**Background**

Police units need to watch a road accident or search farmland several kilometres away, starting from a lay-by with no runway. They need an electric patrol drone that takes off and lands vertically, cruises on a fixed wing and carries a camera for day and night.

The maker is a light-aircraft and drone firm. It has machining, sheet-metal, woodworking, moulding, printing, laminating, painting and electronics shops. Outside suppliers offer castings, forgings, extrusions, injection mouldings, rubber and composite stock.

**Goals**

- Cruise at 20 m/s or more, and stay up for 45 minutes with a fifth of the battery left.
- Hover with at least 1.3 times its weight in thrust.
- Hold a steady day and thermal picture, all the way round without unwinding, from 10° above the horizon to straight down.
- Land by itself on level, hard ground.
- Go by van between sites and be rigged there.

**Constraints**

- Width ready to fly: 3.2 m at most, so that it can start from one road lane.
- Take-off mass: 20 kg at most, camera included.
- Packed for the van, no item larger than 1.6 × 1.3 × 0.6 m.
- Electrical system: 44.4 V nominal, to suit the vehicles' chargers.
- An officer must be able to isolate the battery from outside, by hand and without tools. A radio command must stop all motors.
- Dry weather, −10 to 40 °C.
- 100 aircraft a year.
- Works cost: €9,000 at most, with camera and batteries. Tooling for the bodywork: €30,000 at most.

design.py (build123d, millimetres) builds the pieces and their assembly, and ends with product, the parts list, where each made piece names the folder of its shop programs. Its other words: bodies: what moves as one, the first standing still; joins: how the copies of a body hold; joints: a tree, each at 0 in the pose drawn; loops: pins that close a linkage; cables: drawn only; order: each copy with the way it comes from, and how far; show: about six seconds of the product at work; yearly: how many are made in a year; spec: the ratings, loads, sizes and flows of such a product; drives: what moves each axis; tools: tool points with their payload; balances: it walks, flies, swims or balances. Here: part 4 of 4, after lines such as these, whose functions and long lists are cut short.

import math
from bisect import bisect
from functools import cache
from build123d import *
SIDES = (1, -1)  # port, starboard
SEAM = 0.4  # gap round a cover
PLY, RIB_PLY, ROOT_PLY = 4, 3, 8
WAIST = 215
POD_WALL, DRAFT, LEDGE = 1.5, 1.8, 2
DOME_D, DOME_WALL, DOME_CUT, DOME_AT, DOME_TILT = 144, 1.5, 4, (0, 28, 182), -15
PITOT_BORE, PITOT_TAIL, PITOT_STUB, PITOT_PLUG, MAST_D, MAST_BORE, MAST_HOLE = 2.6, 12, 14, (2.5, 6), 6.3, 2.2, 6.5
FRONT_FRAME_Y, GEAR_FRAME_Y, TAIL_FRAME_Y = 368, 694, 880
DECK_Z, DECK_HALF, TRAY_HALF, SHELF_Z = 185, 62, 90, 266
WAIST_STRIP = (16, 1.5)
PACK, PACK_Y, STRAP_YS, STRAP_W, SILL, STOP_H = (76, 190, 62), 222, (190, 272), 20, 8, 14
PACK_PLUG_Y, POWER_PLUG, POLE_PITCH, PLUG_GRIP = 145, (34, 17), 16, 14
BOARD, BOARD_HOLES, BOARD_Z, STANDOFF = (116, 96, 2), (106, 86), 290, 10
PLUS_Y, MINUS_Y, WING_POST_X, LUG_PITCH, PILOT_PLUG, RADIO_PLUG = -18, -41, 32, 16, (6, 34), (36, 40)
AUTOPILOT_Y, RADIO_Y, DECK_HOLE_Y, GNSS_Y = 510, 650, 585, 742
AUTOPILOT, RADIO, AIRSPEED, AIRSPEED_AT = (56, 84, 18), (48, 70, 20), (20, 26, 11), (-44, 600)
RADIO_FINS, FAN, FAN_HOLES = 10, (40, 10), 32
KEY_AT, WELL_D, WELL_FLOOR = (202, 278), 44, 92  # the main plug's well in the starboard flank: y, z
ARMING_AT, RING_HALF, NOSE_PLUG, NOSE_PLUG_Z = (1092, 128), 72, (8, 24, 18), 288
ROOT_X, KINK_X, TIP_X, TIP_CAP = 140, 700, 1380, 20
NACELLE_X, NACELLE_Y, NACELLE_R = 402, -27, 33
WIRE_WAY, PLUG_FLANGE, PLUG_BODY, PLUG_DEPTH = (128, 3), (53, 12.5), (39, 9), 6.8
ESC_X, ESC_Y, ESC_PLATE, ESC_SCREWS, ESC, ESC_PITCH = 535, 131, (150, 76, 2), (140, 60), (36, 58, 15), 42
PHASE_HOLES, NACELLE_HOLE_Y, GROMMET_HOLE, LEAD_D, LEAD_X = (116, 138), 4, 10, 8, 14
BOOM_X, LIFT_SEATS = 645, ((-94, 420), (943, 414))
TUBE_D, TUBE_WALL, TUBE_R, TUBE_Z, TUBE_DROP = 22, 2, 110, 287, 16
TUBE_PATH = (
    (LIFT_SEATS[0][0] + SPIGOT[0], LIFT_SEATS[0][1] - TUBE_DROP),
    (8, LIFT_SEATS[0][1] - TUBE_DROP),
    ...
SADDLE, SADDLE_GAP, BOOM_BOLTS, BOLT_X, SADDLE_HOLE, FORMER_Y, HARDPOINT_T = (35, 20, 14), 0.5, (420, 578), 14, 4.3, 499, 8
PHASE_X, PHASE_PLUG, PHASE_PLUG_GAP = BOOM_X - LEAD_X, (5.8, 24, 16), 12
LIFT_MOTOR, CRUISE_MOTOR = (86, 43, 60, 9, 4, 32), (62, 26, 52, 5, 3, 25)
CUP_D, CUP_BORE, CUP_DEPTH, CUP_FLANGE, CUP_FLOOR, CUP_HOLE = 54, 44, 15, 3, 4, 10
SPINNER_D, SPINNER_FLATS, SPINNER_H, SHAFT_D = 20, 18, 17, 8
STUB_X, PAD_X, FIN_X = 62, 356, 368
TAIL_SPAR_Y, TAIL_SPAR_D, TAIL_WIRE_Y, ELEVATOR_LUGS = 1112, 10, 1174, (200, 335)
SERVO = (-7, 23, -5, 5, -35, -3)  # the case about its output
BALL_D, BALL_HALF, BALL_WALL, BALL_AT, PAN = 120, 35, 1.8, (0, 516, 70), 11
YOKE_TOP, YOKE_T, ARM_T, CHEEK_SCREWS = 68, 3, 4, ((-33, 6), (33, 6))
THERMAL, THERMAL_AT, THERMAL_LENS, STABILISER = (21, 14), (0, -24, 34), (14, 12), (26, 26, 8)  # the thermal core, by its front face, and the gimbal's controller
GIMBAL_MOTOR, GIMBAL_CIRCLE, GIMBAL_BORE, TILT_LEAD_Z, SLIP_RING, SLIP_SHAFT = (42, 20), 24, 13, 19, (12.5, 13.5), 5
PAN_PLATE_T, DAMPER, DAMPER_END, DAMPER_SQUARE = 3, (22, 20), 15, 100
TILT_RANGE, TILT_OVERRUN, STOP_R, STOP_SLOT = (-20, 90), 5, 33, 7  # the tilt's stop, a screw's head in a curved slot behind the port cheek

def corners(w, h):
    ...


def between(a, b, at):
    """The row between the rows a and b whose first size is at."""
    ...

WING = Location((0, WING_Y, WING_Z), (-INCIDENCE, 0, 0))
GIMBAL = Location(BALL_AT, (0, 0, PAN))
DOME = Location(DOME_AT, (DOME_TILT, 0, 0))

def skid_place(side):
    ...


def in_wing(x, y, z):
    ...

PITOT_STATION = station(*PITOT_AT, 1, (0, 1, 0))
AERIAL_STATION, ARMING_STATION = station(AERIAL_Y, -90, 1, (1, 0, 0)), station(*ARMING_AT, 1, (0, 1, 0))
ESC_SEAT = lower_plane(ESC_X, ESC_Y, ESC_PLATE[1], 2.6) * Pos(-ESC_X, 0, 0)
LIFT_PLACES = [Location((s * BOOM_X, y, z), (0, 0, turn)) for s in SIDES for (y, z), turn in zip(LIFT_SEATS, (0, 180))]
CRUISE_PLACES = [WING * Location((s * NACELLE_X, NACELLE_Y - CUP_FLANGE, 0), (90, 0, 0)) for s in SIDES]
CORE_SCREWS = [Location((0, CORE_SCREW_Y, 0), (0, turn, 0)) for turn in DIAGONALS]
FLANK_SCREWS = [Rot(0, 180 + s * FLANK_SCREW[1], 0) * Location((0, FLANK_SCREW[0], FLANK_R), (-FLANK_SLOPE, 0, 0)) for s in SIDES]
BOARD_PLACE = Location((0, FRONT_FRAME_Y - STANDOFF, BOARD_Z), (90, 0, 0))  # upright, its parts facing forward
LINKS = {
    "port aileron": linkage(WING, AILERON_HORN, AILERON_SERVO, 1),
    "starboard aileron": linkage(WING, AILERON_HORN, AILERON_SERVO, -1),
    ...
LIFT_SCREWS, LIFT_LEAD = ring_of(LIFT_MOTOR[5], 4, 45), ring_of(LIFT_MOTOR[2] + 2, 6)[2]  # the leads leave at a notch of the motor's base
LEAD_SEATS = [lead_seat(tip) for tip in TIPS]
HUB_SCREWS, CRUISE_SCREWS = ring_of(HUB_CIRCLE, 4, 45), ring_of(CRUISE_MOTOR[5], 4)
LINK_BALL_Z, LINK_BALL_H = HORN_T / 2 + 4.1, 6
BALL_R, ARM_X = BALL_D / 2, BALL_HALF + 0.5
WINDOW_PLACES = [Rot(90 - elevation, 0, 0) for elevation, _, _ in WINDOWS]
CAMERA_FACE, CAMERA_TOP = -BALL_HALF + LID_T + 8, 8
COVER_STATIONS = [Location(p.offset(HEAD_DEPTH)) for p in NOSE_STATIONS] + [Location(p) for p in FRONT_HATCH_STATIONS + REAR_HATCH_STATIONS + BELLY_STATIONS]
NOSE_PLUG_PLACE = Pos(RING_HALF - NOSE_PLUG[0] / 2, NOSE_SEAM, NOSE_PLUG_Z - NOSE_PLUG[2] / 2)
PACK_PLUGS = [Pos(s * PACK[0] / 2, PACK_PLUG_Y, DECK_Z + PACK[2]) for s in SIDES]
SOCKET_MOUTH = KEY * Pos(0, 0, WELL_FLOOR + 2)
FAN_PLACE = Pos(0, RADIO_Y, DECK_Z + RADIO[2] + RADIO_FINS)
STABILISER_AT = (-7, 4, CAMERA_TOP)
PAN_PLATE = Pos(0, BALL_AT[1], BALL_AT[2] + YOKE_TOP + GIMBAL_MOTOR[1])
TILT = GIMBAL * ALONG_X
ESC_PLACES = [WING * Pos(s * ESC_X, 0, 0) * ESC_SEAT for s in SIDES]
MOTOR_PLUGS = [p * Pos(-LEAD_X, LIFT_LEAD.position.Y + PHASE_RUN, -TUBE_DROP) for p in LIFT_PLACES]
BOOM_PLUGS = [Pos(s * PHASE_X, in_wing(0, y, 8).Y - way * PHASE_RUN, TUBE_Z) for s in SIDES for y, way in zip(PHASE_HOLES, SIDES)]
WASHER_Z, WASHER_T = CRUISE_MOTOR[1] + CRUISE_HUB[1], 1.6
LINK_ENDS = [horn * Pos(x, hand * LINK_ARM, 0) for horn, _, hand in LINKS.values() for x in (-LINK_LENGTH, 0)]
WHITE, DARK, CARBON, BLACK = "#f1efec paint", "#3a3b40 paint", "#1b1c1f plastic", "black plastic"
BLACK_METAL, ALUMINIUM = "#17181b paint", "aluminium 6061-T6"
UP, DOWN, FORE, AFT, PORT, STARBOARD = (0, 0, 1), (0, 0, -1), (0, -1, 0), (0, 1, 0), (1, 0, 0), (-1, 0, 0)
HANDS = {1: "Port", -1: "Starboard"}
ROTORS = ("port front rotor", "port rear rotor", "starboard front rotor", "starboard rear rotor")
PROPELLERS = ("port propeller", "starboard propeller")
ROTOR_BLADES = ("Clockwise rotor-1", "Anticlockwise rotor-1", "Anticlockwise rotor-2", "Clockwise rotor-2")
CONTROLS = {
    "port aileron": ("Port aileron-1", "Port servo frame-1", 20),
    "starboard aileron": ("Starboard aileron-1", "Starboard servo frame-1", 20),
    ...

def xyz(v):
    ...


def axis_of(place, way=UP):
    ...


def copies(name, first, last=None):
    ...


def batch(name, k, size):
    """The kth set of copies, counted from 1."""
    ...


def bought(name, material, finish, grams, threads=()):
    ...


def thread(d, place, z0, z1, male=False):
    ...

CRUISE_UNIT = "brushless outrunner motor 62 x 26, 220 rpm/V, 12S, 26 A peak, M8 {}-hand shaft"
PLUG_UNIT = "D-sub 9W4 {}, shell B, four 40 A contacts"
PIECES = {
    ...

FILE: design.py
    "Wing socket": bought(PLUG_UNIT.format("socket"), "steel", "zinc steel", 14),
    "Autopilot": bought("autopilot: flight controller board with gyros and barometer in its case, 14 outputs, 5 V 3 W", "ABS", BLACK, 85),
    "Radio": bought("command and video radio in a finned case, 12 V 8 W", "aluminium", BLACK_METAL, 112, [thread(3, at, RADIO[2] + RADIO_FINS, RADIO[2] + RADIO_FINS - 8) for at in corners(FAN_HOLES, FAN_HOLES)]),
    "Radio fan": bought("axial fan 40 x 40 x 10, 12 V 1 W, 11 m3/h", "PBT-GF30", BLACK, 14),
    "Airspeed sensor": bought("differential pressure sensor, 5 V", "ABS", BLACK, 6),
    "Satellite receiver": bought("satellite receiver with compass, 5 V 1 W", "ABS", BLACK, 36),
    "Aerial": bought("stub aerial 2.4 GHz with SMA bulkhead", "ABS", BLACK, 5),
}
# Each propeller's drag tightens its spinner: the starboard thread is left-handed, which only its name says
for hand, way in (("Port", "right"), ("Starboard", "left")):
    unit = CRUISE_UNIT.format(way)
    PIECES[f"{hand} cruise motor base"] = bought(unit, "aluminium", BLACK_METAL, 30, [thread(3, at, 0, CRUISE_MOTOR[3]) for at in CRUISE_SCREWS])
    PIECES[f"{hand} cruise motor windings"] = bought(unit, "copper", "#4a2a1a paint", 100)
    PIECES[f"{hand} cruise motor bell"] = bought(unit, "aluminium", BLACK_METAL, 80, [thread(8, Pos(), WASHER_Z + 16, WASHER_Z - 2, True)])
    PIECES[f"{hand} spinner"] = bought(f"propeller spinner nut M8, {way}-hand thread, 18 across flats", "aluminium", "aluminium", 8, [thread(8, Pos(), 0, SPINNER_H)])


def joined(how, piece, *others):
    return [[piece, other, how] for other in others]


def side_joins(k, hand):
    """The port (1) or starboard (2) side, with its wing and boom."""
    ribs = [f"Root rib-{k}", *batch("Inner rib", k, 3)]
    outer_ribs = [f"{name}-{k}" for name in ("Taper rib", "Inner hinge rib", "Short rib", "Outer hinge rib")]
    hardpoints, web, strips = batch("Hardpoint", k, 2), f"Rear web-{k}", [f"{name} strip-{k}" for name in ("Keel", "Front ridge", "Rear ridge")]
    upper, lower, fairing = f"{hand} upper skin-1", f"{hand} lower skin-1", f"{hand} root fairing-1"
    return [
        *joined("glue", f"{hand} nose ring-1", "Deck-1", "Lower shell-1", "Upper shell-1"),
        *joined("press", f"{hand} nose ring-1", *batch("Insert", k, 2)),
        [f"{hand} belly rim-1", "Lower shell-1", "glue"],
        *joined("press", f"{hand} belly rim-1", *copies("Insert", 12 + 3 * k, 14 + 3 * k)),
        *joined("glue", fairing, "Upper shell-1", "Joiner-1", "Rear joiner-1"),
        # A wing's plug and socket are potted on the root's master jig, so their flanges' screw holes are left out
        *[[f"Wing {half}-{k}", seat, "glue"] for half, seat in (("plug", ribs[0]), ("socket", fairing))],
        *joined("glue", f"Spar-{k}", *ribs, outer_ribs[0], f"Outer spar-{k}", *hardpoints, f"Nacelle core-{k}"),
        *joined("glue", f"Rear spar-{k}", *ribs, outer_ribs[0], *hardpoints),
        *joined("glue", web, *ribs, *outer_ribs[:2], *hardpoints),
        *joined("glue", f"Nose tube-{k}", *ribs, f"Nacelle core-{k}"),
        *joined("glue", f"Outer nose tube-{k}", *outer_ribs),
        *joined("glue", f"Outer spar-{k}", *outer_ribs[1:3]),
        *joined("glue", f"Tip spar-{k}", *outer_ribs[1:]),
        *joined("glue", f"False spar-{k}", *outer_ribs[1:]),
        [f"Aileron rod-{k}", outer_ribs[1], "glue"],  # pushed through the aileron dry, into a dab of epoxy in the rib beside the horn; its other end floats
        [ribs[0], f"Lock tongue-{k}", "glue"],
        *[join for skin in (upper, lower) for join in joined("glue", skin, *ribs, *outer_ribs, *hardpoints, web, f"False spar-{k}", f"Nose tube-{k}", f"Outer nose tube-{k}", f"Nacelle core-{k}", f"{hand} wing tip-1")],
        *joined("glue", lower, upper, f"Controller frame-{k}", f"{hand} servo frame-1"),
        *joined("snap", lower, *batch("Grommet", k, 3)),
        *joined("glue", f"Controller plate-{k}", *batch("Speed controller", k, 3)),  # heat-conducting tape, which peels for a change
        *joined("glue", f"Boom tube-{k}", *batch("Lift mount", k, 2), *batch("Saddle", k, 4), f"Boom former-{k}"),
        *joined("glue", f"Boom tube-{k}", *batch("Phase plug", k, 2), *batch("Phase plug", k + 2, 2)),  # a dab of silicone on the half that stays in the boom
        *[[f"Spring pin-{n}", f"Lift mount-{n}", "press"] for n in (2 * k - 1, 2 * k)],
        *[join for half in ("port", "starboard") for join in joined("glue", f"Boom {half} half-{k}", f"Boom former-{k}", *strips, *batch("Lift mount", k, 2))],
        *[[f"Boom {half} half-{k}", grommet, "snap"] for half, grommet in zip(("starboard", "port"), batch("Boom grommet", k, 2))],
        [f"Boom port half-{k}", f"Boom starboard half-{k}", "glue"],
        *joined("glue", f"{hand} tailplane-1", "Tail cone-1", "Tail spar-1", f"{hand} fin-1"),
        [f"{hand} fin-1", "Tail spar-1", "glue"],
        *[[f"{hand} {name.lower()}-1", f"{name} rod-{k}", "glue"] for name in ("Elevator", "Rudder")],
        *joined("glue", f"Waist strip-{k}", "Lower shell-1", "Upper shell-1"),
        [f"Pack plug-{k}", f"Battery pack-{k}", "press"],  # held by its sprung contacts
        *joined("glue", f"{hand} skid-1", *batch("Skid plug", k, 2)),
        *joined("press", f"{hand} skid-1", *batch("Skid tip", k, 2)),
    ]


# Screws that go into metal, and the spinners, take a medium threadlocker, which is not listed
JOINS = [
    *joined("glue", "Deck-1", "Front frame-1", "Gear frame-1", "Side plate-1", "Side plate-2", "Pack stop-1"),
    # These five sit on foam tape, which damps them and peels for a change
    *joined("glue", "Deck-1", "Autopilot-1", "Radio-1", "Airspeed sensor-1"),
    ["Shelf-1", "Satellite receiver-1", "glue"],
    ["Camera-1", "Gimbal controller-1", "glue"],
    *[join for plate in copies("Side plate", 1, 2) for join in joined("glue", plate, "Front frame-1", "Gear frame-1", "Joiner-1", "Rear joiner-1")],
    *[join for shell in ("Lower shell-1", "Upper shell-1") for join in joined("glue", shell, "Front frame-1", "Gear frame-1", "Tail frame-1", "Tail cone-1")],
    ["Lower shell-1", "Upper shell-1", "glue"],
    *[[f"Port {name}-1", f"Starboard {name}-1", "glue"] for name in ("nose ring", "belly rim", "belly panel")],
    *joined("glue", "Upper shell-1", "Front hatch rim-1", "Rear hatch rim-1", "Pitot mast-1", "Plug well-1"),
    *[[f"{end} gasket-1", f"{end} hatch rim-1", "glue"] for end in ("Front", "Rear")],
    *joined("glue", "Nose cone-1", "Dome-1", "Nose camera-1"),
    ["Shelf-1", "Gear frame-1", "glue"],
    ["Tail cone-1", "Tail spar-1", "glue"],
    *joined("glue", "Tail cone-1", "Aerial-1", "Arming button-1"),  # bedded in sealant and held by their own nuts, which are left out
    *joined("glue", "Ball-1", "Day window-1", "Thermal window-1", "Thermal core-1"),
    *joined("glue", "Pitot tube-1", "Pitot mast-1", "Pitot plug-1"),
    ["Port nose ring-1", "Nose connector-1", "glue"],
    ["Plug well-1", "Main socket-1", "glue"],
    ["Main plug-1", "Main socket-1", "press"],  # held by its sprung contacts, and pulled by hand to switch off
    ["Ball-1", "Stop insert-1", "press"],
    ["Bearing housing-1", "Ball lid-1", "glue"],
    ["Bearing outer ring-1", "Bearing housing-1", "press"],
    ["Cable bush-1", "Tilt pivot-1", "glue"],
    ["Slip ring case-1", "Pan plate-1", "glue"],
    ["Slip ring rotor-1", "Yoke-1", "glue"],
    *[join for strap in copies("Battery strap", 1, 2) for join in joined("tie", strap, "Deck-1", *copies("Battery pack", 1, 2))],  # drawn tight through a buckle and closed by hook and loop
    *joined("press", "Front hatch rim-1", *copies("Insert", 5, 8)),
    *joined("press", "Rear hatch rim-1", *copies("Insert", 9, 14)),
    *[join for k, hand in enumerate(HANDS.values(), 1) for join in side_joins(k, hand)],
    *[join for k, (surface, _, _) in enumerate(CONTROLS.values(), 1) for join in ([f"Horn-{k}", surface, "glue"], [f"Servo-{k}", f"Servo cover-{k}", "glue"])],
]

BODIES = {"frame": ["Deck-1"]}
JOINTS, LOOPS, DRIVES = [], [], []
HINGE_RODS = {"port rudder": ["Rudder rod-1"], "starboard rudder": ["Rudder rod-2"], "elevator": ["Elevator rod-1"], "starboard elevator": ["Elevator rod-2"]}


def hinge(name, on, moves, place, pieces, throw=None):
    BODIES[moves] = pieces
    JOINTS.append({"name": name, "type": "hinge", "on": on, "moves": moves, "at": xyz(place), "axis": xyz(axis_of(place))} | ({"range": list(throw)} if throw else {}))


def drive(joint, fixed, moving, rated, peak, speed):
    DRIVES.append({"joint": joint, "by": [fixed, moving], "rated": rated, "peak": peak, "speed": speed, "brake": False})


for k, (name, place, blades) in enumerate(zip(ROTORS, LIFT_PLACES, ROTOR_BLADES), 1):
    hinge(name, "frame", name, place, [f"Lift motor bell-{k}", f"Rotor adapter-{k}", blades, f"Rotor cap-{k}", *batch("Hub screw", k, 4)])
    drive(name, f"Lift motor base-{k}", f"Lift motor bell-{k}", 1.8, 2.5, 3700 * 6)
for k, (name, hand, place) in enumerate(zip(PROPELLERS, HANDS.values(), CRUISE_PLACES), 1):
    hinge(name, "frame", name, place, [f"{hand} cruise motor bell-1", f"{hand} propeller-1", f"Propeller washer-{k}", f"{hand} spinner-1"])
    drive(name, f"{hand} cruise motor base-1", f"{hand} cruise motor bell-1", 0.7, 1.1, 8000 * 6)
for k, (name, (surface, _, throw)) in enumerate(CONTROLS.items(), 1):
    horn, servo, _ = LINKS[name]
    front, rear = ([f"Link ball-{n}", f"Link screw-{n}"] for n in (2 * k - 1, 2 * k))
    hinge(name, "frame", f"{name} arm", servo, [f"Servo arm-{k}", *front], (-throw, throw))
    hinge(f"{name} hinge", "frame", name, horn, [surface, f"Horn-{k}", *rear] + HINGE_RODS.get(name, []), (-throw, throw))
    hinge(f"{name} link", f"{name} arm", f"{name} pushrod", LINK_ENDS[2 * k - 2] * Pos(0, 0, LINK_BALL_Z), [f"Pushrod-{k}"], (-throw, throw))
    LOOPS.append({"between": [f"{name} pushrod", name], "at": xyz(LINK_ENDS[2 * k - 1] * Pos(0, 0, LINK_BALL_Z)), "axis": xyz(axis_of(horn))})
    drive(name, f"Servo-{k}", f"Servo arm-{k}", 0.4, 1.05, 400)
hinge("camera pan", "frame", "yoke", GIMBAL, ["Yoke-1", "Gimbal rotor-1", "Gimbal stator-2", *copies("Gimbal screw", 4, 9), *copies("Cheek", 1, 2), *copies("Cheek screw", 1, 4), "Tilt pivot-1", "Cable bush-1", *copies("Pivot screw", 1, 2), "Bearing inner ring-1", "Slip ring rotor-1"])
hinge("camera tilt", "yoke", "ball", TILT, ["Ball-1", "Gimbal rotor-2", *copies("Gimbal screw", 10, 12), "Ball lid-1", *copies("Lid screw", 1, 3), "Camera-1", "Thermal core-1", "Gimbal controller-1", *copies("Camera screw", 1, 2), "Day window-1", "Thermal window-1", "Bearing housing-1", "Bearing outer ring-1", "Stop insert-1", "Stop screw-1"], TILT_RANGE)
drive("camera pan", "Gimbal stator-1", "Gimbal rotor-1", 0.1, 0.18, 120)
drive("camera tilt", "Gimbal stator-2", "Gimbal rotor-2", 0.1, 0.18, 120)


# ---------------------------------------------------------------- order of assembly


def put(names, way=None, travel=40):
    step = {"put": [names] if isinstance(names, str) else names}
    return step | ({"from": xyz(way), "travel": travel} if way else {})


def group(name, steps, way, travel):
    """Builds a group aside, and puts it in."""
    return [{"group": name, "steps": steps}, put(f"@{name}", way, travel)]


def halves(name):
    return [put(f"Port {name}-1"), put(f"Starboard {name}-1", STARBOARD, 10)]


def on_stations(name, first, last, travel=15):
    return [put(f"{name}-{k}", axis_of(COVER_STATIONS[k - 1]), travel) for k in range(first, last + 1)]


def servo_steps(k):
    horn, servo, hand = list(LINKS.values())[k - 1]
    out, side = axis_of(servo, (0, hand, 0)), axis_of(servo)
    return [
        *group(f"servo {k}", [put([f"Servo-{k}", f"Servo arm-{k}"]), put(f"Servo cover-{k}", out)], out, 30),
        put(batch("Servo screw", k, 3), out, 15),
        put(f"Horn-{k}", axis_of(horn, (0, hand, 0)), 20),
        put([f"Pushrod-{k}", *batch("Link ball", k, 2)], side, 15),
        put(batch("Link screw", k, 2), side, 15),
    ]


def boom_steps(k):
    ends = list(zip(batch("Lift mount", k, 2), batch("Spring pin", k, 2), (FORE, AFT)))
    rear, front = (put(f"Boom grommet-{n}", axis_of(seat), 10) for n, seat in zip((2 * k, 2 * k - 1), LEAD_SEATS[::-1]))
    strips = [f"{name} strip-{k}" for name in ("Keel", "Front ridge", "Rear ridge")]
    steps = [
        put(f"Boom tube-{k}"),
        put(batch("Saddle", k, 4)[::2], UP, 20),
        put([f"Boom former-{k}", *batch("Saddle", k, 4)[1::2]], DOWN, 30),
        *[step for mount, pin, end in ends for step in (put(mount, end), put(pin, UP, 30))],
        *[put(name, way, 20) for name, way in zip(batch("Phase plug", k, 2), (STARBOARD, PORT))],
        put(batch("Phase plug", k + 2, 2), (-SIDES[k - 1], 0, 0), 20),
        *group(f"port boom half {k}", [put(f"Boom port half-{k}"), put(strips, STARBOARD, 15), rear], PORT, 60),
        *group(f"starboard boom half {k}", [put(f"Boom starboard half-{k}"), front], STARBOARD, 60),
    ]
    for n in (2 * k - 1, 2 * k):
        motor = [f"Lift motor {part}-{n}" for part in ("base", "windings", "bell")]
        steps += [put(motor, UP, 20), put(batch("Lift motor screw", n, 4), DOWN, 35), put(f"Motor cover-{n}", DOWN, 30), put(batch("Motor cover screw", n, 2), DOWN, 25)]
    return steps


def wing_steps(k, side):
    hand, out, inward = HANDS[side], (side, 0, 0), (-side, 0, 0)
    up, down, aft, fore = (axis_of(WING, way) for way in (UP, DOWN, AFT, FORE))
    ribs, under = batch("Inner rib", k, 3), axis_of(ESC_PLACES[0], DOWN)
    motor = [f"{hand} cruise motor {part}-1" for part in ("base", "windings", "bell")]
    return [
        put(f"Spar-{k}"),
        *[put(name, inward, 600) for name in (ribs[2], *batch("Hardpoint", k, 2)[::-1], ribs[1], f"Nacelle core-{k}", ribs[0])],
        put([f"Rear spar-{k}", f"Nose tube-{k}"], inward, 700),
        *group(f"root {k}", [put(f"Root rib-{k}"), put(f"Lock tongue-{k}", out), put(f"Wing plug-{k}", inward)], inward, 20),
        put(f"Taper rib-{k}", out, 20),
        put(f"Outer spar-{k}", out, 120),
        *[put(f"{name}-{k}", out, 160) for name in ("Inner hinge rib", "False spar")],
        put(f"Short rib-{k}", out, 240),
        put(f"Outer hinge rib-{k}", out, 20),
        put(f"Tip spar-{k}", out, 350),
        put(f"Outer nose tube-{k}", fore, 15),
        put(f"Rear web-{k}", up, 30),
        *group(f"lower skin {k}", [put(f"{hand} lower skin-1"), put(batch("Grommet", k, 3), down, 10), put([f"Controller frame-{k}", f"{hand} servo frame-1"], up)], down, 60),
        put(f"{hand} upper skin-1", up, 60),
        *[put(name, axis_of(WING * at), 15) for name, at in zip(batch("Flank screw", k, 2), FLANK_SCREWS)],
        put(f"{hand} aileron-1", aft, 60),
        put(f"Aileron rod-{k}", out, 440),
        put(f"{hand} wing tip-1", out, 20),
        *group(f"controllers {k}", [put(f"Controller plate-{k}"), put(batch("Speed controller", k, 3), -under, 20)], under, 30),
        put(batch("Plate screw", k, 4), under, 15),
        *servo_steps(k),
        *group(f"cruise drive {k}", [put(motor), put(f"Cruise mount-{k}", aft, 20), put(batch("Cruise motor screw", k, 4), aft, 25)], fore, 25),
        *[put(name, axis_of(WING * at), 15) for name, at in zip(batch("Nacelle screw", k, 4), CORE_SCREWS)],
        *group(f"boom {k}", boom_steps(k), DOWN, 240),
        put(batch("Boom bolt", k, 4), DOWN, 60),
    ]


def side_steps(k, side):
    hand, out = HANDS[side], (side, 0, 0)
    along = axis_of(skid_place(side), AFT)
    ends = [put(f"{name}-{n}", way, 220) for name in ("Skid plug", "Skid tip") for n, way in ((2 * k - 1, -along), (2 * k, along))]
    hinge_way = axis_of(LINKS["port rudder"][0])
    fin = [put(f"{hand} fin-1"), put(f"{hand} rudder-1", axis_of(LINKS["port rudder"][0], PORT), 60), put(f"Rudder rod-{k}", hinge_way, 220), *servo_steps(k + 2)]
    return [
        put(f"{hand} tailplane-1", out, 330),
        put(f"{hand} elevator-1", AFT, 60),
        put(f"Elevator rod-{k}", out, 320),
        *servo_steps(k + 4),
        *group(f"skid {k}", [put(f"{hand} skid-1"), *ends], DOWN, 25),
        put(batch("Skid screw", k, 2), out, 15),
        *group(f"fairing {k}", [put(f"{hand} root fairing-1"), put(f"Wing socket-{k}", (-side, 0, 0), 70)], out, 400),
        *group(f"fin {k}", fin, out, 30),
        *group(f"wing {k}", wing_steps(k, side), out, 330),
        put(f"Lock screw-{k}", axis_of(WING, DOWN), 30),
    ]


def gimbal_steps():
    right, left = axis_of(TILT), -axis_of(TILT)
    bearing = [put("Bearing housing-1"), put(["Bearing inner ring-1", "Bearing outer ring-1"], left, 10)]
    lid = [put("Ball lid-1"), *group("tilt bearing", bearing, left, 10), put("Camera-1", right, 20), put("Gimbal controller-1", UP, 10), put(copies("Camera screw", 1, 2), left, 20)]
    ball = [
        put("Ball-1"),
        put("Stop insert-1", right, 15),
        *[put(name, axis_of(GIMBAL * place), 15) for name, place in zip(("Day window-1", "Thermal window-1"), WINDOW_PLACES)],
        {"put": ["Thermal core-1"], "path": [xyz(axis_of(GIMBAL, (0, 26, 0))), [0, 0, -30], xyz(left * 60)]},
        put(["Gimbal stator-2", "Gimbal rotor-2"], right, 30),
        put(copies("Gimbal screw", 10, 12), left, 70),
        *group("lid", lid, left, 60),
        put(copies("Lid screw", 1, 3), left, 15),
    ]
    return [
        put("Yoke-1"),
        put(["Gimbal stator-1", "Gimbal rotor-1"], UP, 20),
        put(copies("Gimbal screw", 4, 6), DOWN, 20),
        *group("camera ball", ball, DOWN, 130),
        put([*copies("Gimbal screw", 7, 9), "Stop screw-1"], right, 15),
        put("Tilt pivot-1", left, 20),
        put("Cable bush-1", left, 20),
        put(copies("Pivot screw", 1, 2), left, 15),
        *[step for k, way in ((1, right), (2, left)) for step in (put(f"Cheek-{k}", way, 30), put(batch("Cheek screw", k, 2), way, 20))],
        put("Pan plate-1", UP, 20),
        put(["Slip ring case-1", "Slip ring rotor-1"], UP, 30),
        put(copies("Gimbal screw", 1, 3), UP, 15),
    ]


# Cables are laid before the shell or skin over them is closed; they are no steps here
ORDER = [
    put("Deck-1"),
    put("Front frame-1", AFT, 350),
    put(copies("Side plate", 1, 2), AFT, 345),
    put("Gear frame-1", AFT, 15),
    put("Gear beam-1", AFT, 15),
    *[put(copies(name, 1, 4), FORE, 20) for name in ("Beam washer", "Beam screw")],
    put("Pack stop-1", UP, 15),
    *group("nose ring", [*halves("nose ring"), *on_stations("Insert", 1, 4), put("Nose connector-1", STARBOARD, 10)], FORE, 30),
    put(copies("Standoff", 1, 4), FORE, 15),
    put(copies("Standoff screw", 1, 4), AFT, 15),
    put(["Autopilot-1", "Radio-1", "Airspeed sensor-1"], UP, 170),
    put("Radio fan-1", UP, 140),
    put(copies("Fan screw", 1, 4), UP, 25),
    put(copies("Damper", 1, 4), DOWN, 25),
    put(copies("Damper nut", 5, 8), UP, 170),
    *group("lower shell", [put("Lower shell-1"), *group("belly rim", [*halves("belly rim"), *on_stations("Insert", 15, 20)], UP, 120), put("Tail frame-1", UP, 120)], DOWN, 260),
    *[{"put": [f"Waist strip-{k}"], "path": [[0, 0, WAIST_STRIP[0] / 2 + 0.5], [40 * side, 0, 0]]} for k, side in enumerate(SIDES, 1)],
    put("Rear leg-1", PORT, 110),
    put("Rear leg-2", STARBOARD, 110),
    put(copies("Leg screw", 1, 4), UP, 220),
    {"group": "shelf", "steps": [put("Shelf-1"), put("Satellite receiver-1", UP, 20)]},
    {"put": ["@shelf"], "path": [[0, 8, 0], [0, 0, 100]]},
    *group("tail cone", [put("Tail cone-1"), put("Aerial-1", AERIAL_STATION.z_dir, 15), put("Arming button-1", ARMING_STATION.z_dir, 20)], UP, 100),
    *group("upper shell", [
        put("Upper shell-1"),
        *group("front rim", [put("Front hatch rim-1"), *on_stations("Insert", 5, 8), put("Front gasket-1", UP, 10)], DOWN, 170),
        *group("rear rim", [put("Rear hatch rim-1"), *on_stations("Insert", 9, 14), put("Rear gasket-1", UP, 10)], DOWN, 170),
        put("Pitot mast-1", -PITOT_STATION.z_dir, 55),
        *group("pitot tube", [put("Pitot tube-1"), put("Pitot plug-1", PITOT_STATION.x_dir, 10)], -PITOT_STATION.x_dir, 25),
        *group("plug well", [put("Plug well-1"), put("Main socket-1", PORT, 30)], PORT, 40),
    ], UP, 170),
    put(["Joiner-1", "Rear joiner-1"], PORT, 600),  # they and the fairings cure on a master jig of the root, as each wing's spars do; it is no step here
    {"put": ["Power board-1"], "path": [[0, -20, 0], [0, 0, -8], [0, -260, 0]]},  # through the nose, as it comes out for repair
    put(copies("Board screw", 1, 4), FORE, 15),
    put("Front bow-1", DOWN, 20),
    put(copies("Bow bolt", 1, 2), DOWN, 30),
    *[put(copies(name, 1, 2), UP, 12) for name in ("Bow washer", "Bow nut")],
    put("Tail spar-1", PORT, 450),
    *[step for k, side in enumerate(SIDES, 1) for step in side_steps(k, side)],
    *group("gimbal", gimbal_steps(), DOWN, 100),
    put(copies("Damper nut", 1, 4), DOWN, 170),
    *group("belly panel", halves("belly panel"), DOWN, 170),
    *on_stations("Cover screw", 15, 20),
    put(["Front hatch-1", "Rear hatch-1"], UP, 30),
    *on_stations("Cover screw", 5, 14),
    *[{"put": [pack], "path": [[0, 0, SILL + 1], [0, -230, 0]]} for pack in copies("Battery pack", 1, 2)],
    *[{"put": [strap], "in_place": "tied"} for strap in copies("Battery strap", 1, 2)],
    {"put": copies("Pack plug", 1, 2), "path": [[0, 0, PLUG_GRIP + 2], [0, -70, 0]]},
    *group("nose", [put("Nose cone-1"), put("Dome-1", axis_of(DOME, DOWN), 40), {"put": ["Nose camera-1"], "path": [xyz(axis_of(DOME) * 30), [0, 140, 0]]}], FORE, 60),
    *on_stations("Cover screw", 1, 4),
    *[step for k, blades in enumerate(ROTOR_BLADES, 1) for step in (put(name, UP, 40) for name in (f"Rotor adapter-{k}", blades, f"Rotor cap-{k}", batch("Hub screw", k, 4)))],
    *[put(name, axis_of(WING, FORE), 40) for k, hand in enumerate(HANDS.values(), 1) for name in (f"{hand} propeller-1", f"Propeller washer-{k}", f"{hand} spinner-1")],
    put("Main plug-1", STARBOARD, 30),
]  # fmt: skip


# ---------------------------------------------------------------- cables


def lead(d, cores, finish, *points, on="frame", to=None):
    """A cable that runs straight from corner to corner, and takes each on a bend of 3.5 diameters."""
    points = [Vector(p.position if isinstance(p, Location) else p) for p in points]
    ways = [(b - a).normalized() for a, b in zip(points, points[1:])]
    through = [[on, xyz(points[0]), xyz(ways[0])]]
    for p, a, b in zip(points[1:], ways, ways[1:]):
        back = 3.5 * d * math.tan(math.radians(a.get_angle(b)) / 2)
        through += [[on, xyz(p - a * back), xyz(a)], [on, xyz(p + b * back), xyz(b)]] if back > 2 else [[on, xyz(p), xyz((a + b).normalized())]]
    return {"d": d, "cores": cores, "finish": finish, "through": [*through, [to or on, xyz(points[-1]), xyz(ways[-1])]]}


RED, SLEEVE, GREY = "red rubber", "black rubber", "grey rubber"
SOCKET_Z, RADIO_Z, TAIL_RUN_Z = DECK_Z + AUTOPILOT[2] / 2, DECK_Z + RADIO[2] / 2, 242
PILOT_FRONT, PILOT_REAR = (AUTOPILOT_Y + s * (4 - AUTOPILOT[1] / 2) for s in SIDES)
RADIO_FRONT, RADIO_REAR = (RADIO_Y + s * (4 - RADIO[1] / 2) for s in SIDES)
ESC_TOP = ESC_SEAT.position.Z + ESC[2]


def tube_z(y):
    """The height of a boom's tube, but for its bends."""
    k = bisect([at for at, _ in TUBE_PATH], y)
    return between(*TUBE_PATH[k - 1 : k + 1], y)[1]


def phase_leads(side, end):
    """From a controller down into the boom and its plug there, past the saddle and along the tube to the motor's plug, and up to the motor."""
    n, way, y = 2 * SIDES.index(side) + end, SIDES[end], PHASE_HOLES[end]
    x, top, half = side * (ESC_X + end * ESC_PITCH), in_wing(side * PHASE_X, y, 8), PHASE_PLUG[1] / 2
    joint, motor, seat = BOOM_PLUGS[n], MOTOR_PLUGS[n], LIFT_PLACES[n] * LIFT_LEAD
    low, middle, high = ((260, 160, 70), (720, 765, 810))[end]

    def beside(y, off, drop=0):
        return (side * BOOM_X + off, y, tube_z(y) - drop)

    near, far = -side * LEAD_X, -way * LEAD_X
    crossing = [beside(low, near), beside(middle, near)] if near == far else [beside(low, near), beside((low + middle) / 2, near, 11), beside(middle, 0, 17), beside((middle + high) / 2, far, 11)]
    past_saddle = [beside(BOOM_BOLTS[end] + s * way * 15, -side * (SADDLE[0] / 2 + 2)) for s in SIDES]
    return [
        lead(3.5, 3, SLEEVE, in_wing(x + side * 4, y, ESC_TOP), in_wing(x + side * 15, y, 9), top, (top.X, top.Y, TUBE_Z), joint * Pos(0, way * (half - 2), 0)),
        lead(3.5, 3, SLEEVE, *[joint * Pos(0, -way * d, 0) for d in (half, half + 5)], *past_saddle, beside(TUBE_PATH[2 + end][0], near), *crossing, beside(high, far), beside(TUBE_PATH[1 + 3 * end][0], far), motor * Pos(0, half, 0)),
        lead(3.5, 3, SLEEVE, motor * Pos(0, 2 - half, 0), seat * Pos(0, 0, -TUBE_DROP), seat * Pos(0, 0, LIFT_MOTOR[3] + 2)),
    ]


def side_cables(side):
    def wing(x, y, z):
        return in_wing(side * x, y, z)

    def to_controller(d, cores, finish, x, y):
        return lead(d, cores, finish, wing(plug_x, y, 3), wing(400, y, 3), wing(455, y, 9.5), wing(x - 24, y, 9.5), wing(x - 8, y, ESC_TOP))

    def to_wing(finish, post_y, ahead, low, off):
        x = side * WING_POST_X
        return lead(5.4, 1, finish, *off_board(x, post_y, ahead), (x, FRONT_FRAME_Y - STANDOFF - ahead, low), (x, 400 - 2 * off, low), *[(side * u, way.Y - 2, way.Z + off) for u in (20, socket_x)])

    way, socket_x, plug_x = in_wing(0, *WIRE_WAY), ROOT_X - PLUG_DEPTH - 8, ROOT_X + SEAM + 7
    inner, middle, outer = (ESC_X + k * ESC_PITCH for k in (-1, 0, 1))
    aileron, rudder, elevator = (servo * Pos(9, -side, 0) for _, servo, hand in LINKS.values() if hand == side)
    motor_y, key_y = NACELLE_Y - CUP_FLANGE - 3.4, KEY_AT[0] + side * POLE_PITCH / 2
    to_board, to_key = ((PACK_PLUGS[SIDES.index(side)] * Pos(s * side * POLE_PITCH / 2, POWER_PLUG[1] / 2, 9)).position for s in SIDES)
    post = (0, PLUS_Y) if side > 0 else (0, MINUS_Y)
    return [
        lead(8, 1, RED if side > 0 else SLEEVE, to_board, to_board + (0, 130, 0), *off_board(*post, 28)[::-1]),
        lead(8, 1, SLEEVE if side > 0 else RED, to_key, (to_key.X, key_y, KEY_AT[1]), SOCKET_MOUTH * Pos(side * POLE_PITCH / 2, 0, -28)),
        to_wing(RED, PLUS_Y, 32, 203, -2.8),
        to_wing(SLEEVE, MINUS_Y, 22, 210, 2.8),
        lead(3.5, 5, GREY, (side * 18, PILOT_REAR, SOCKET_Z), (side * 18, 575, SOCKET_Z), (side * 18, 575, 250), (side * 30, way.Y + 6, way.Z), (side * socket_x, way.Y + 6, way.Z)),
        *[to_controller(3.5, 1, finish, x, 113 + 8 * k + 1.8 * s) for k, x in enumerate((inner, middle, outer)) for s, finish in zip(SIDES, (RED, SLEEVE))],
        *[to_controller(1.4, 2, GREY, x, 134 + 1.5 * k) for k, x in enumerate((inner, middle, outer))],  # throttles
        lead(2.5, 3, GREY, wing(plug_x, 141, 3), wing(420, 141, 3), wing(470, 144, 8), wing(720, 144, 8), wing(900, 139, 2), aileron * Pos(0, 0, 18), aileron * Pos(0, 0, SERVO[5])),
        lead(3.5, 3, SLEEVE, wing(inner - ESC[0] / 2, 110, -3), *[wing(NACELLE_X, y, z) for y, z in ((110, -3), (94, -12.8), (56, -13), (9, -17), (1, -43), (motor_y, -43), (motor_y, -CRUISE_MOTOR[2] / 2))]),
        *phase_leads(side, 0),
        *phase_leads(side, 1),
        lead(2.2, 3, GREY, *tail_run(side * 6, 1.2), (side * FIN_X, TAIL_WIRE_Y + 1.2, WAIST), rudder * Pos(0, 0, -62), rudder * Pos(0, 0, SERVO[4])),
        lead(2.2, 3, GREY, *tail_run(side * 3, -1.2), (side * 72, TAIL_WIRE_Y - 1.2, WAIST), elevator * Pos(0, 0, 20), elevator * Pos(0, 0, SERVO[5])),
    ]


def tail_run(x, off):
    """From the autopilot, over the radio and the tail's spar, to the tailplane's wire way."""
    return [(x, PILOT_REAR, SOCKET_Z), (x, 562, SOCKET_Z), (x, 610, TAIL_RUN_Z), (x, 720, TAIL_RUN_Z), (x, TAIL_SPAR_Y + 20, 226), (x, TAIL_WIRE_Y + off, WAIST)]


def off_board(x, y, ahead):
    return [BOARD_PLACE * Pos(x, y, z) for z in (BOARD[2], ahead)]


def through_nose_plug(way):
    return [NOSE_PLUG_PLACE * Pos(0, way * y, NOSE_PLUG[2] / 2) for y in (NOSE_PLUG[1] / 2, 40)]


def on_gimbal(*points):
    return [GIMBAL * Pos(p) for p in points]


OVER_BALL = [(0, 0, YOKE_TOP + 3), (0, 0, 62), (15, 0, 61), (32, 0, 54), (48, 0, 54)]
PILOT_TOP, UNDER_DECK, STABILISER_Z = DECK_Z + AUTOPILOT[2], DECK_Z - PLY - 7, CAMERA_TOP + STABILISER[2] / 2

# Rails
#   44.4 V  two 6S packs (110 A, 220 A peak) in series; the main plug (180 A) is the link between them, and is pulled from outside to switch off.
#           52 A in hover; 156 A with all six motors at their limit of 26 A, through 16 mm2 leads to the board (160 A),
#           and from its two shunts 78 A through 6 mm2 to each wing's plug (two 40 A contacts a pole) and its three speed controllers:
#           inner one, cruise motor; middle and outer ones, front and rear lift motors
#   12 V    2 A converter on the board: radio, and through it its fan, the pan motor and, over the slip ring, tilt motor, gimbal controller and cameras
#   7.4 V   5 A converter on the board, 6.3 A peak: the autopilot's servo rail, and from there six servos of 0.4 A, 1 A stalled
#   5 V     2 A converter on the board: autopilot, satellite receiver, airspeed sensor, nose camera, arming button
# A 5 A fuse in a holder on the board feeds the three converters. The motors' rail has none, as on any aircraft; each controller limits its current.
# A lift motor gives 0.095 N m an ampere, so 2.5 N m at its limit; it takes that at 3700 rpm and 42 V.
# A wing plug's five small contacts carry three throttles, the aileron's signal and its 7.4 V; they return by the minus contacts.
# The tail servos have a lead each. The gimbal controller holds the line of sight by its gyros, and steers both motors' drivers over a CAN bus.
# The slip ring's six ways carry 12 V, that bus and the video.
# The arming button and a radio command cut all throttles. No drive has a brake.
CABLES = [
    *side_cables(1),
    *side_cables(-1),
    lead(5, 6, GREY, *off_board(*PILOT_PLUG, 32), (17, 326, 226), (17, 380, 226), (6, 482, 226), (6, 482, PILOT_TOP)),  # 5 V, 7.4 V, current and voltage
    lead(3, 2, RED, *off_board(*RADIO_PLUG, 22), (47, 336, 290), (47, 336, 200), (36, 570, 200), (12, 600, RADIO_Z), (12, RADIO_FRONT, RADIO_Z)),  # 12 V
    lead(2.5, 3, GREY, (-12, RADIO_FRONT, RADIO_Z), (-12, 590, RADIO_Z), (-8, 565, SOCKET_Z), (-8, PILOT_REAR, SOCKET_Z)),  # commands
    lead(1.5, 2, RED, (-12, RADIO_REAR, RADIO_Z), (-12, 691, RADIO_Z), *[FAN_PLACE * Pos(-12, y, FAN[1] / 2) for y in (41, FAN[0] / 2)]),  # fan
    lead(3, 6, SLEEVE, (0, RADIO_FRONT, RADIO_Z), (0, 598, RADIO_Z), (0, 578, UNDER_DECK), (0, BALL_AT[1], UNDER_DECK), PAN_PLATE * Pos(0, 0, PAN_PLATE_T + 1.5)),  # slip ring
    lead(2, 4, SLEEVE, (3, RADIO_FRONT, RADIO_Z), (3, 598, RADIO_Z), (3, 578, UNDER_DECK), (3, 558, 155), (3, BALL_AT[1] + GIMBAL_MOTOR[0] / 2, 155)),  # pan motor
    lead(2, 4, SLEEVE, *on_gimbal(*OVER_BALL, (48, 0, TILT_LEAD_Z), (ARM_X, 0, TILT_LEAD_Z)), on="yoke"),  # tilt motor
    lead(2, 6, SLEEVE, *on_gimbal(*[(-x, y, z) for x, y, z in OVER_BALL], (-50, 0, 0), (CAMERA_FACE, 0, 0)), on="yoke", to="ball"),  # camera
    lead(1.5, 6, GREY, *on_gimbal(*[(STABILISER_AT[0], y, z) for y, z in ((-22, CAMERA_TOP), (-13, STABILISER_Z), (-5, STABILISER_Z))]), on="ball"),  # gimbal controller
    lead(1.5, 4, GREY, *on_gimbal((0, THERMAL_AT[1] + THERMAL[1], THERMAL_AT[2]), (0, 22, THERMAL_AT[2]), (0, 22, CAMERA_TOP)), on="ball"),  # thermal core
    lead(3, 6, GREY, DOME * Pos(0, 20, 20 + POD_WALL - DOME_CUT), (0, 58, 235), (-30, 60, 275), *through_nose_plug(-1)[::-1]),  # nose camera, with slack to draw the nose off
    lead(3, 6, GREY, *through_nose_plug(1), (66, 325, 262), (47, 348, 228), (47, 420, 215), (18, 452, SOCKET_Z), (18, PILOT_FRONT, SOCKET_Z)),
    lead(5, 0, "clear", *[Location(PITOT_STATION) * Pos(0, 0, z) for z in (-PITOT_STUB, -36)], (-76, 290, 292), (-83, 345, 250), (-83, 388, 245), (-44, 440, 235), (*AIRSPEED_AT, 235), (*AIRSPEED_AT, DECK_Z + AIRSPEED[2])),  # pitot hose; the sensor's other port is open to the pod
    lead(2, 4, GREY, *[(AIRSPEED_AT[0], y, DECK_Z + AIRSPEED[2] / 2) for y in (AIRSPEED_AT[1] - AIRSPEED[1] / 2 + 4, 579)], (-20, 562, SOCKET_Z), (-20, PILOT_REAR, SOCKET_Z)),
    lead(3, 6, SLEEVE, (0, GNSS_Y - 27, SHELF_Z + 9), (0, 670, SHELF_Z + 9), (10, 560, 236), (10, 535, PILOT_TOP)),  # satellite receiver
    lead(2, 4, GREY, *[Location(ARMING_STATION) * Pos(0, 0, z) for z in (-15.6, -28)], (-18, 1040, 236), (-12, 720, TAIL_RUN_Z), (-12, 560, TAIL_RUN_Z), (-12, 535, PILOT_TOP)),  # arming button
    lead(2.5, 2, SLEEVE, (12, RADIO_REAR, RADIO_Z), (12, 687, RADIO_Z), (12, 699, 201), (0, 1080, 198), Location(AERIAL_STATION) * Pos(0, 0, -28), Location(AERIAL_STATION) * Pos(0, 0, -8.6)),  # aerial
]


def flight(seconds, lift, cruise, steer, pan, tilt):
    spins = {name: 360 * lift * sense for name, sense in zip(ROTORS, (-1, 1, 1, -1))} | {name: 360 * cruise * sense for name, sense in zip(PROPELLERS, SIDES)}
    return {"move": spins | {name: steer * row[2] * (-1 if name == "starboard elevator" else 1) for name, row in CONTROLS.items()} | {"camera pan": pan, "camera tilt": tilt}, "seconds": seconds, "steady": True}


product = {
    "name": "Lift-and-cruise VTOL patrol drone",
    "yearly": 100,
    "pieces": PIECES,
    "bodies": BODIES,
    "joins": JOINS,
    "joints": JOINTS,
    "loops": LOOPS,
    "drives": DRIVES,
    "tools": [{"on": "Camera-1", "at": xyz(GIMBAL), "payload_kg": 0}],
    "balances": True,
    "cables": CABLES,
    "order": ORDER,
    "show": [
        flight(1.2, 2, 0, 0, 0, 0),  # lift-off
        flight(1.2, 5, 2, 1, -50, 25),  # transition, and a turn to each side
        flight(1.2, 6, 6, -1, 110, 45),
        flight(1.2, 6, 10, 0, 0, 85),  # cruise with the rotors stopped, looking down
        flight(1.2, 9, 11, 0, 0, 0),  # back to the hover
    ],
    "spec": {
        "grams": 15500,
        "volts": 44.4,
        "loads": [  # full thrust
            *[{"on": bell, "newtons": 70, "way": UP} for bell in copies("Lift motor bell", 1, 4)],
            *[{"on": f"{hand} cruise motor bell-1", "newtons": 45, "way": xyz(axis_of(WING, FORE))} for hand in HANDS.values()],
        ],
    },
}
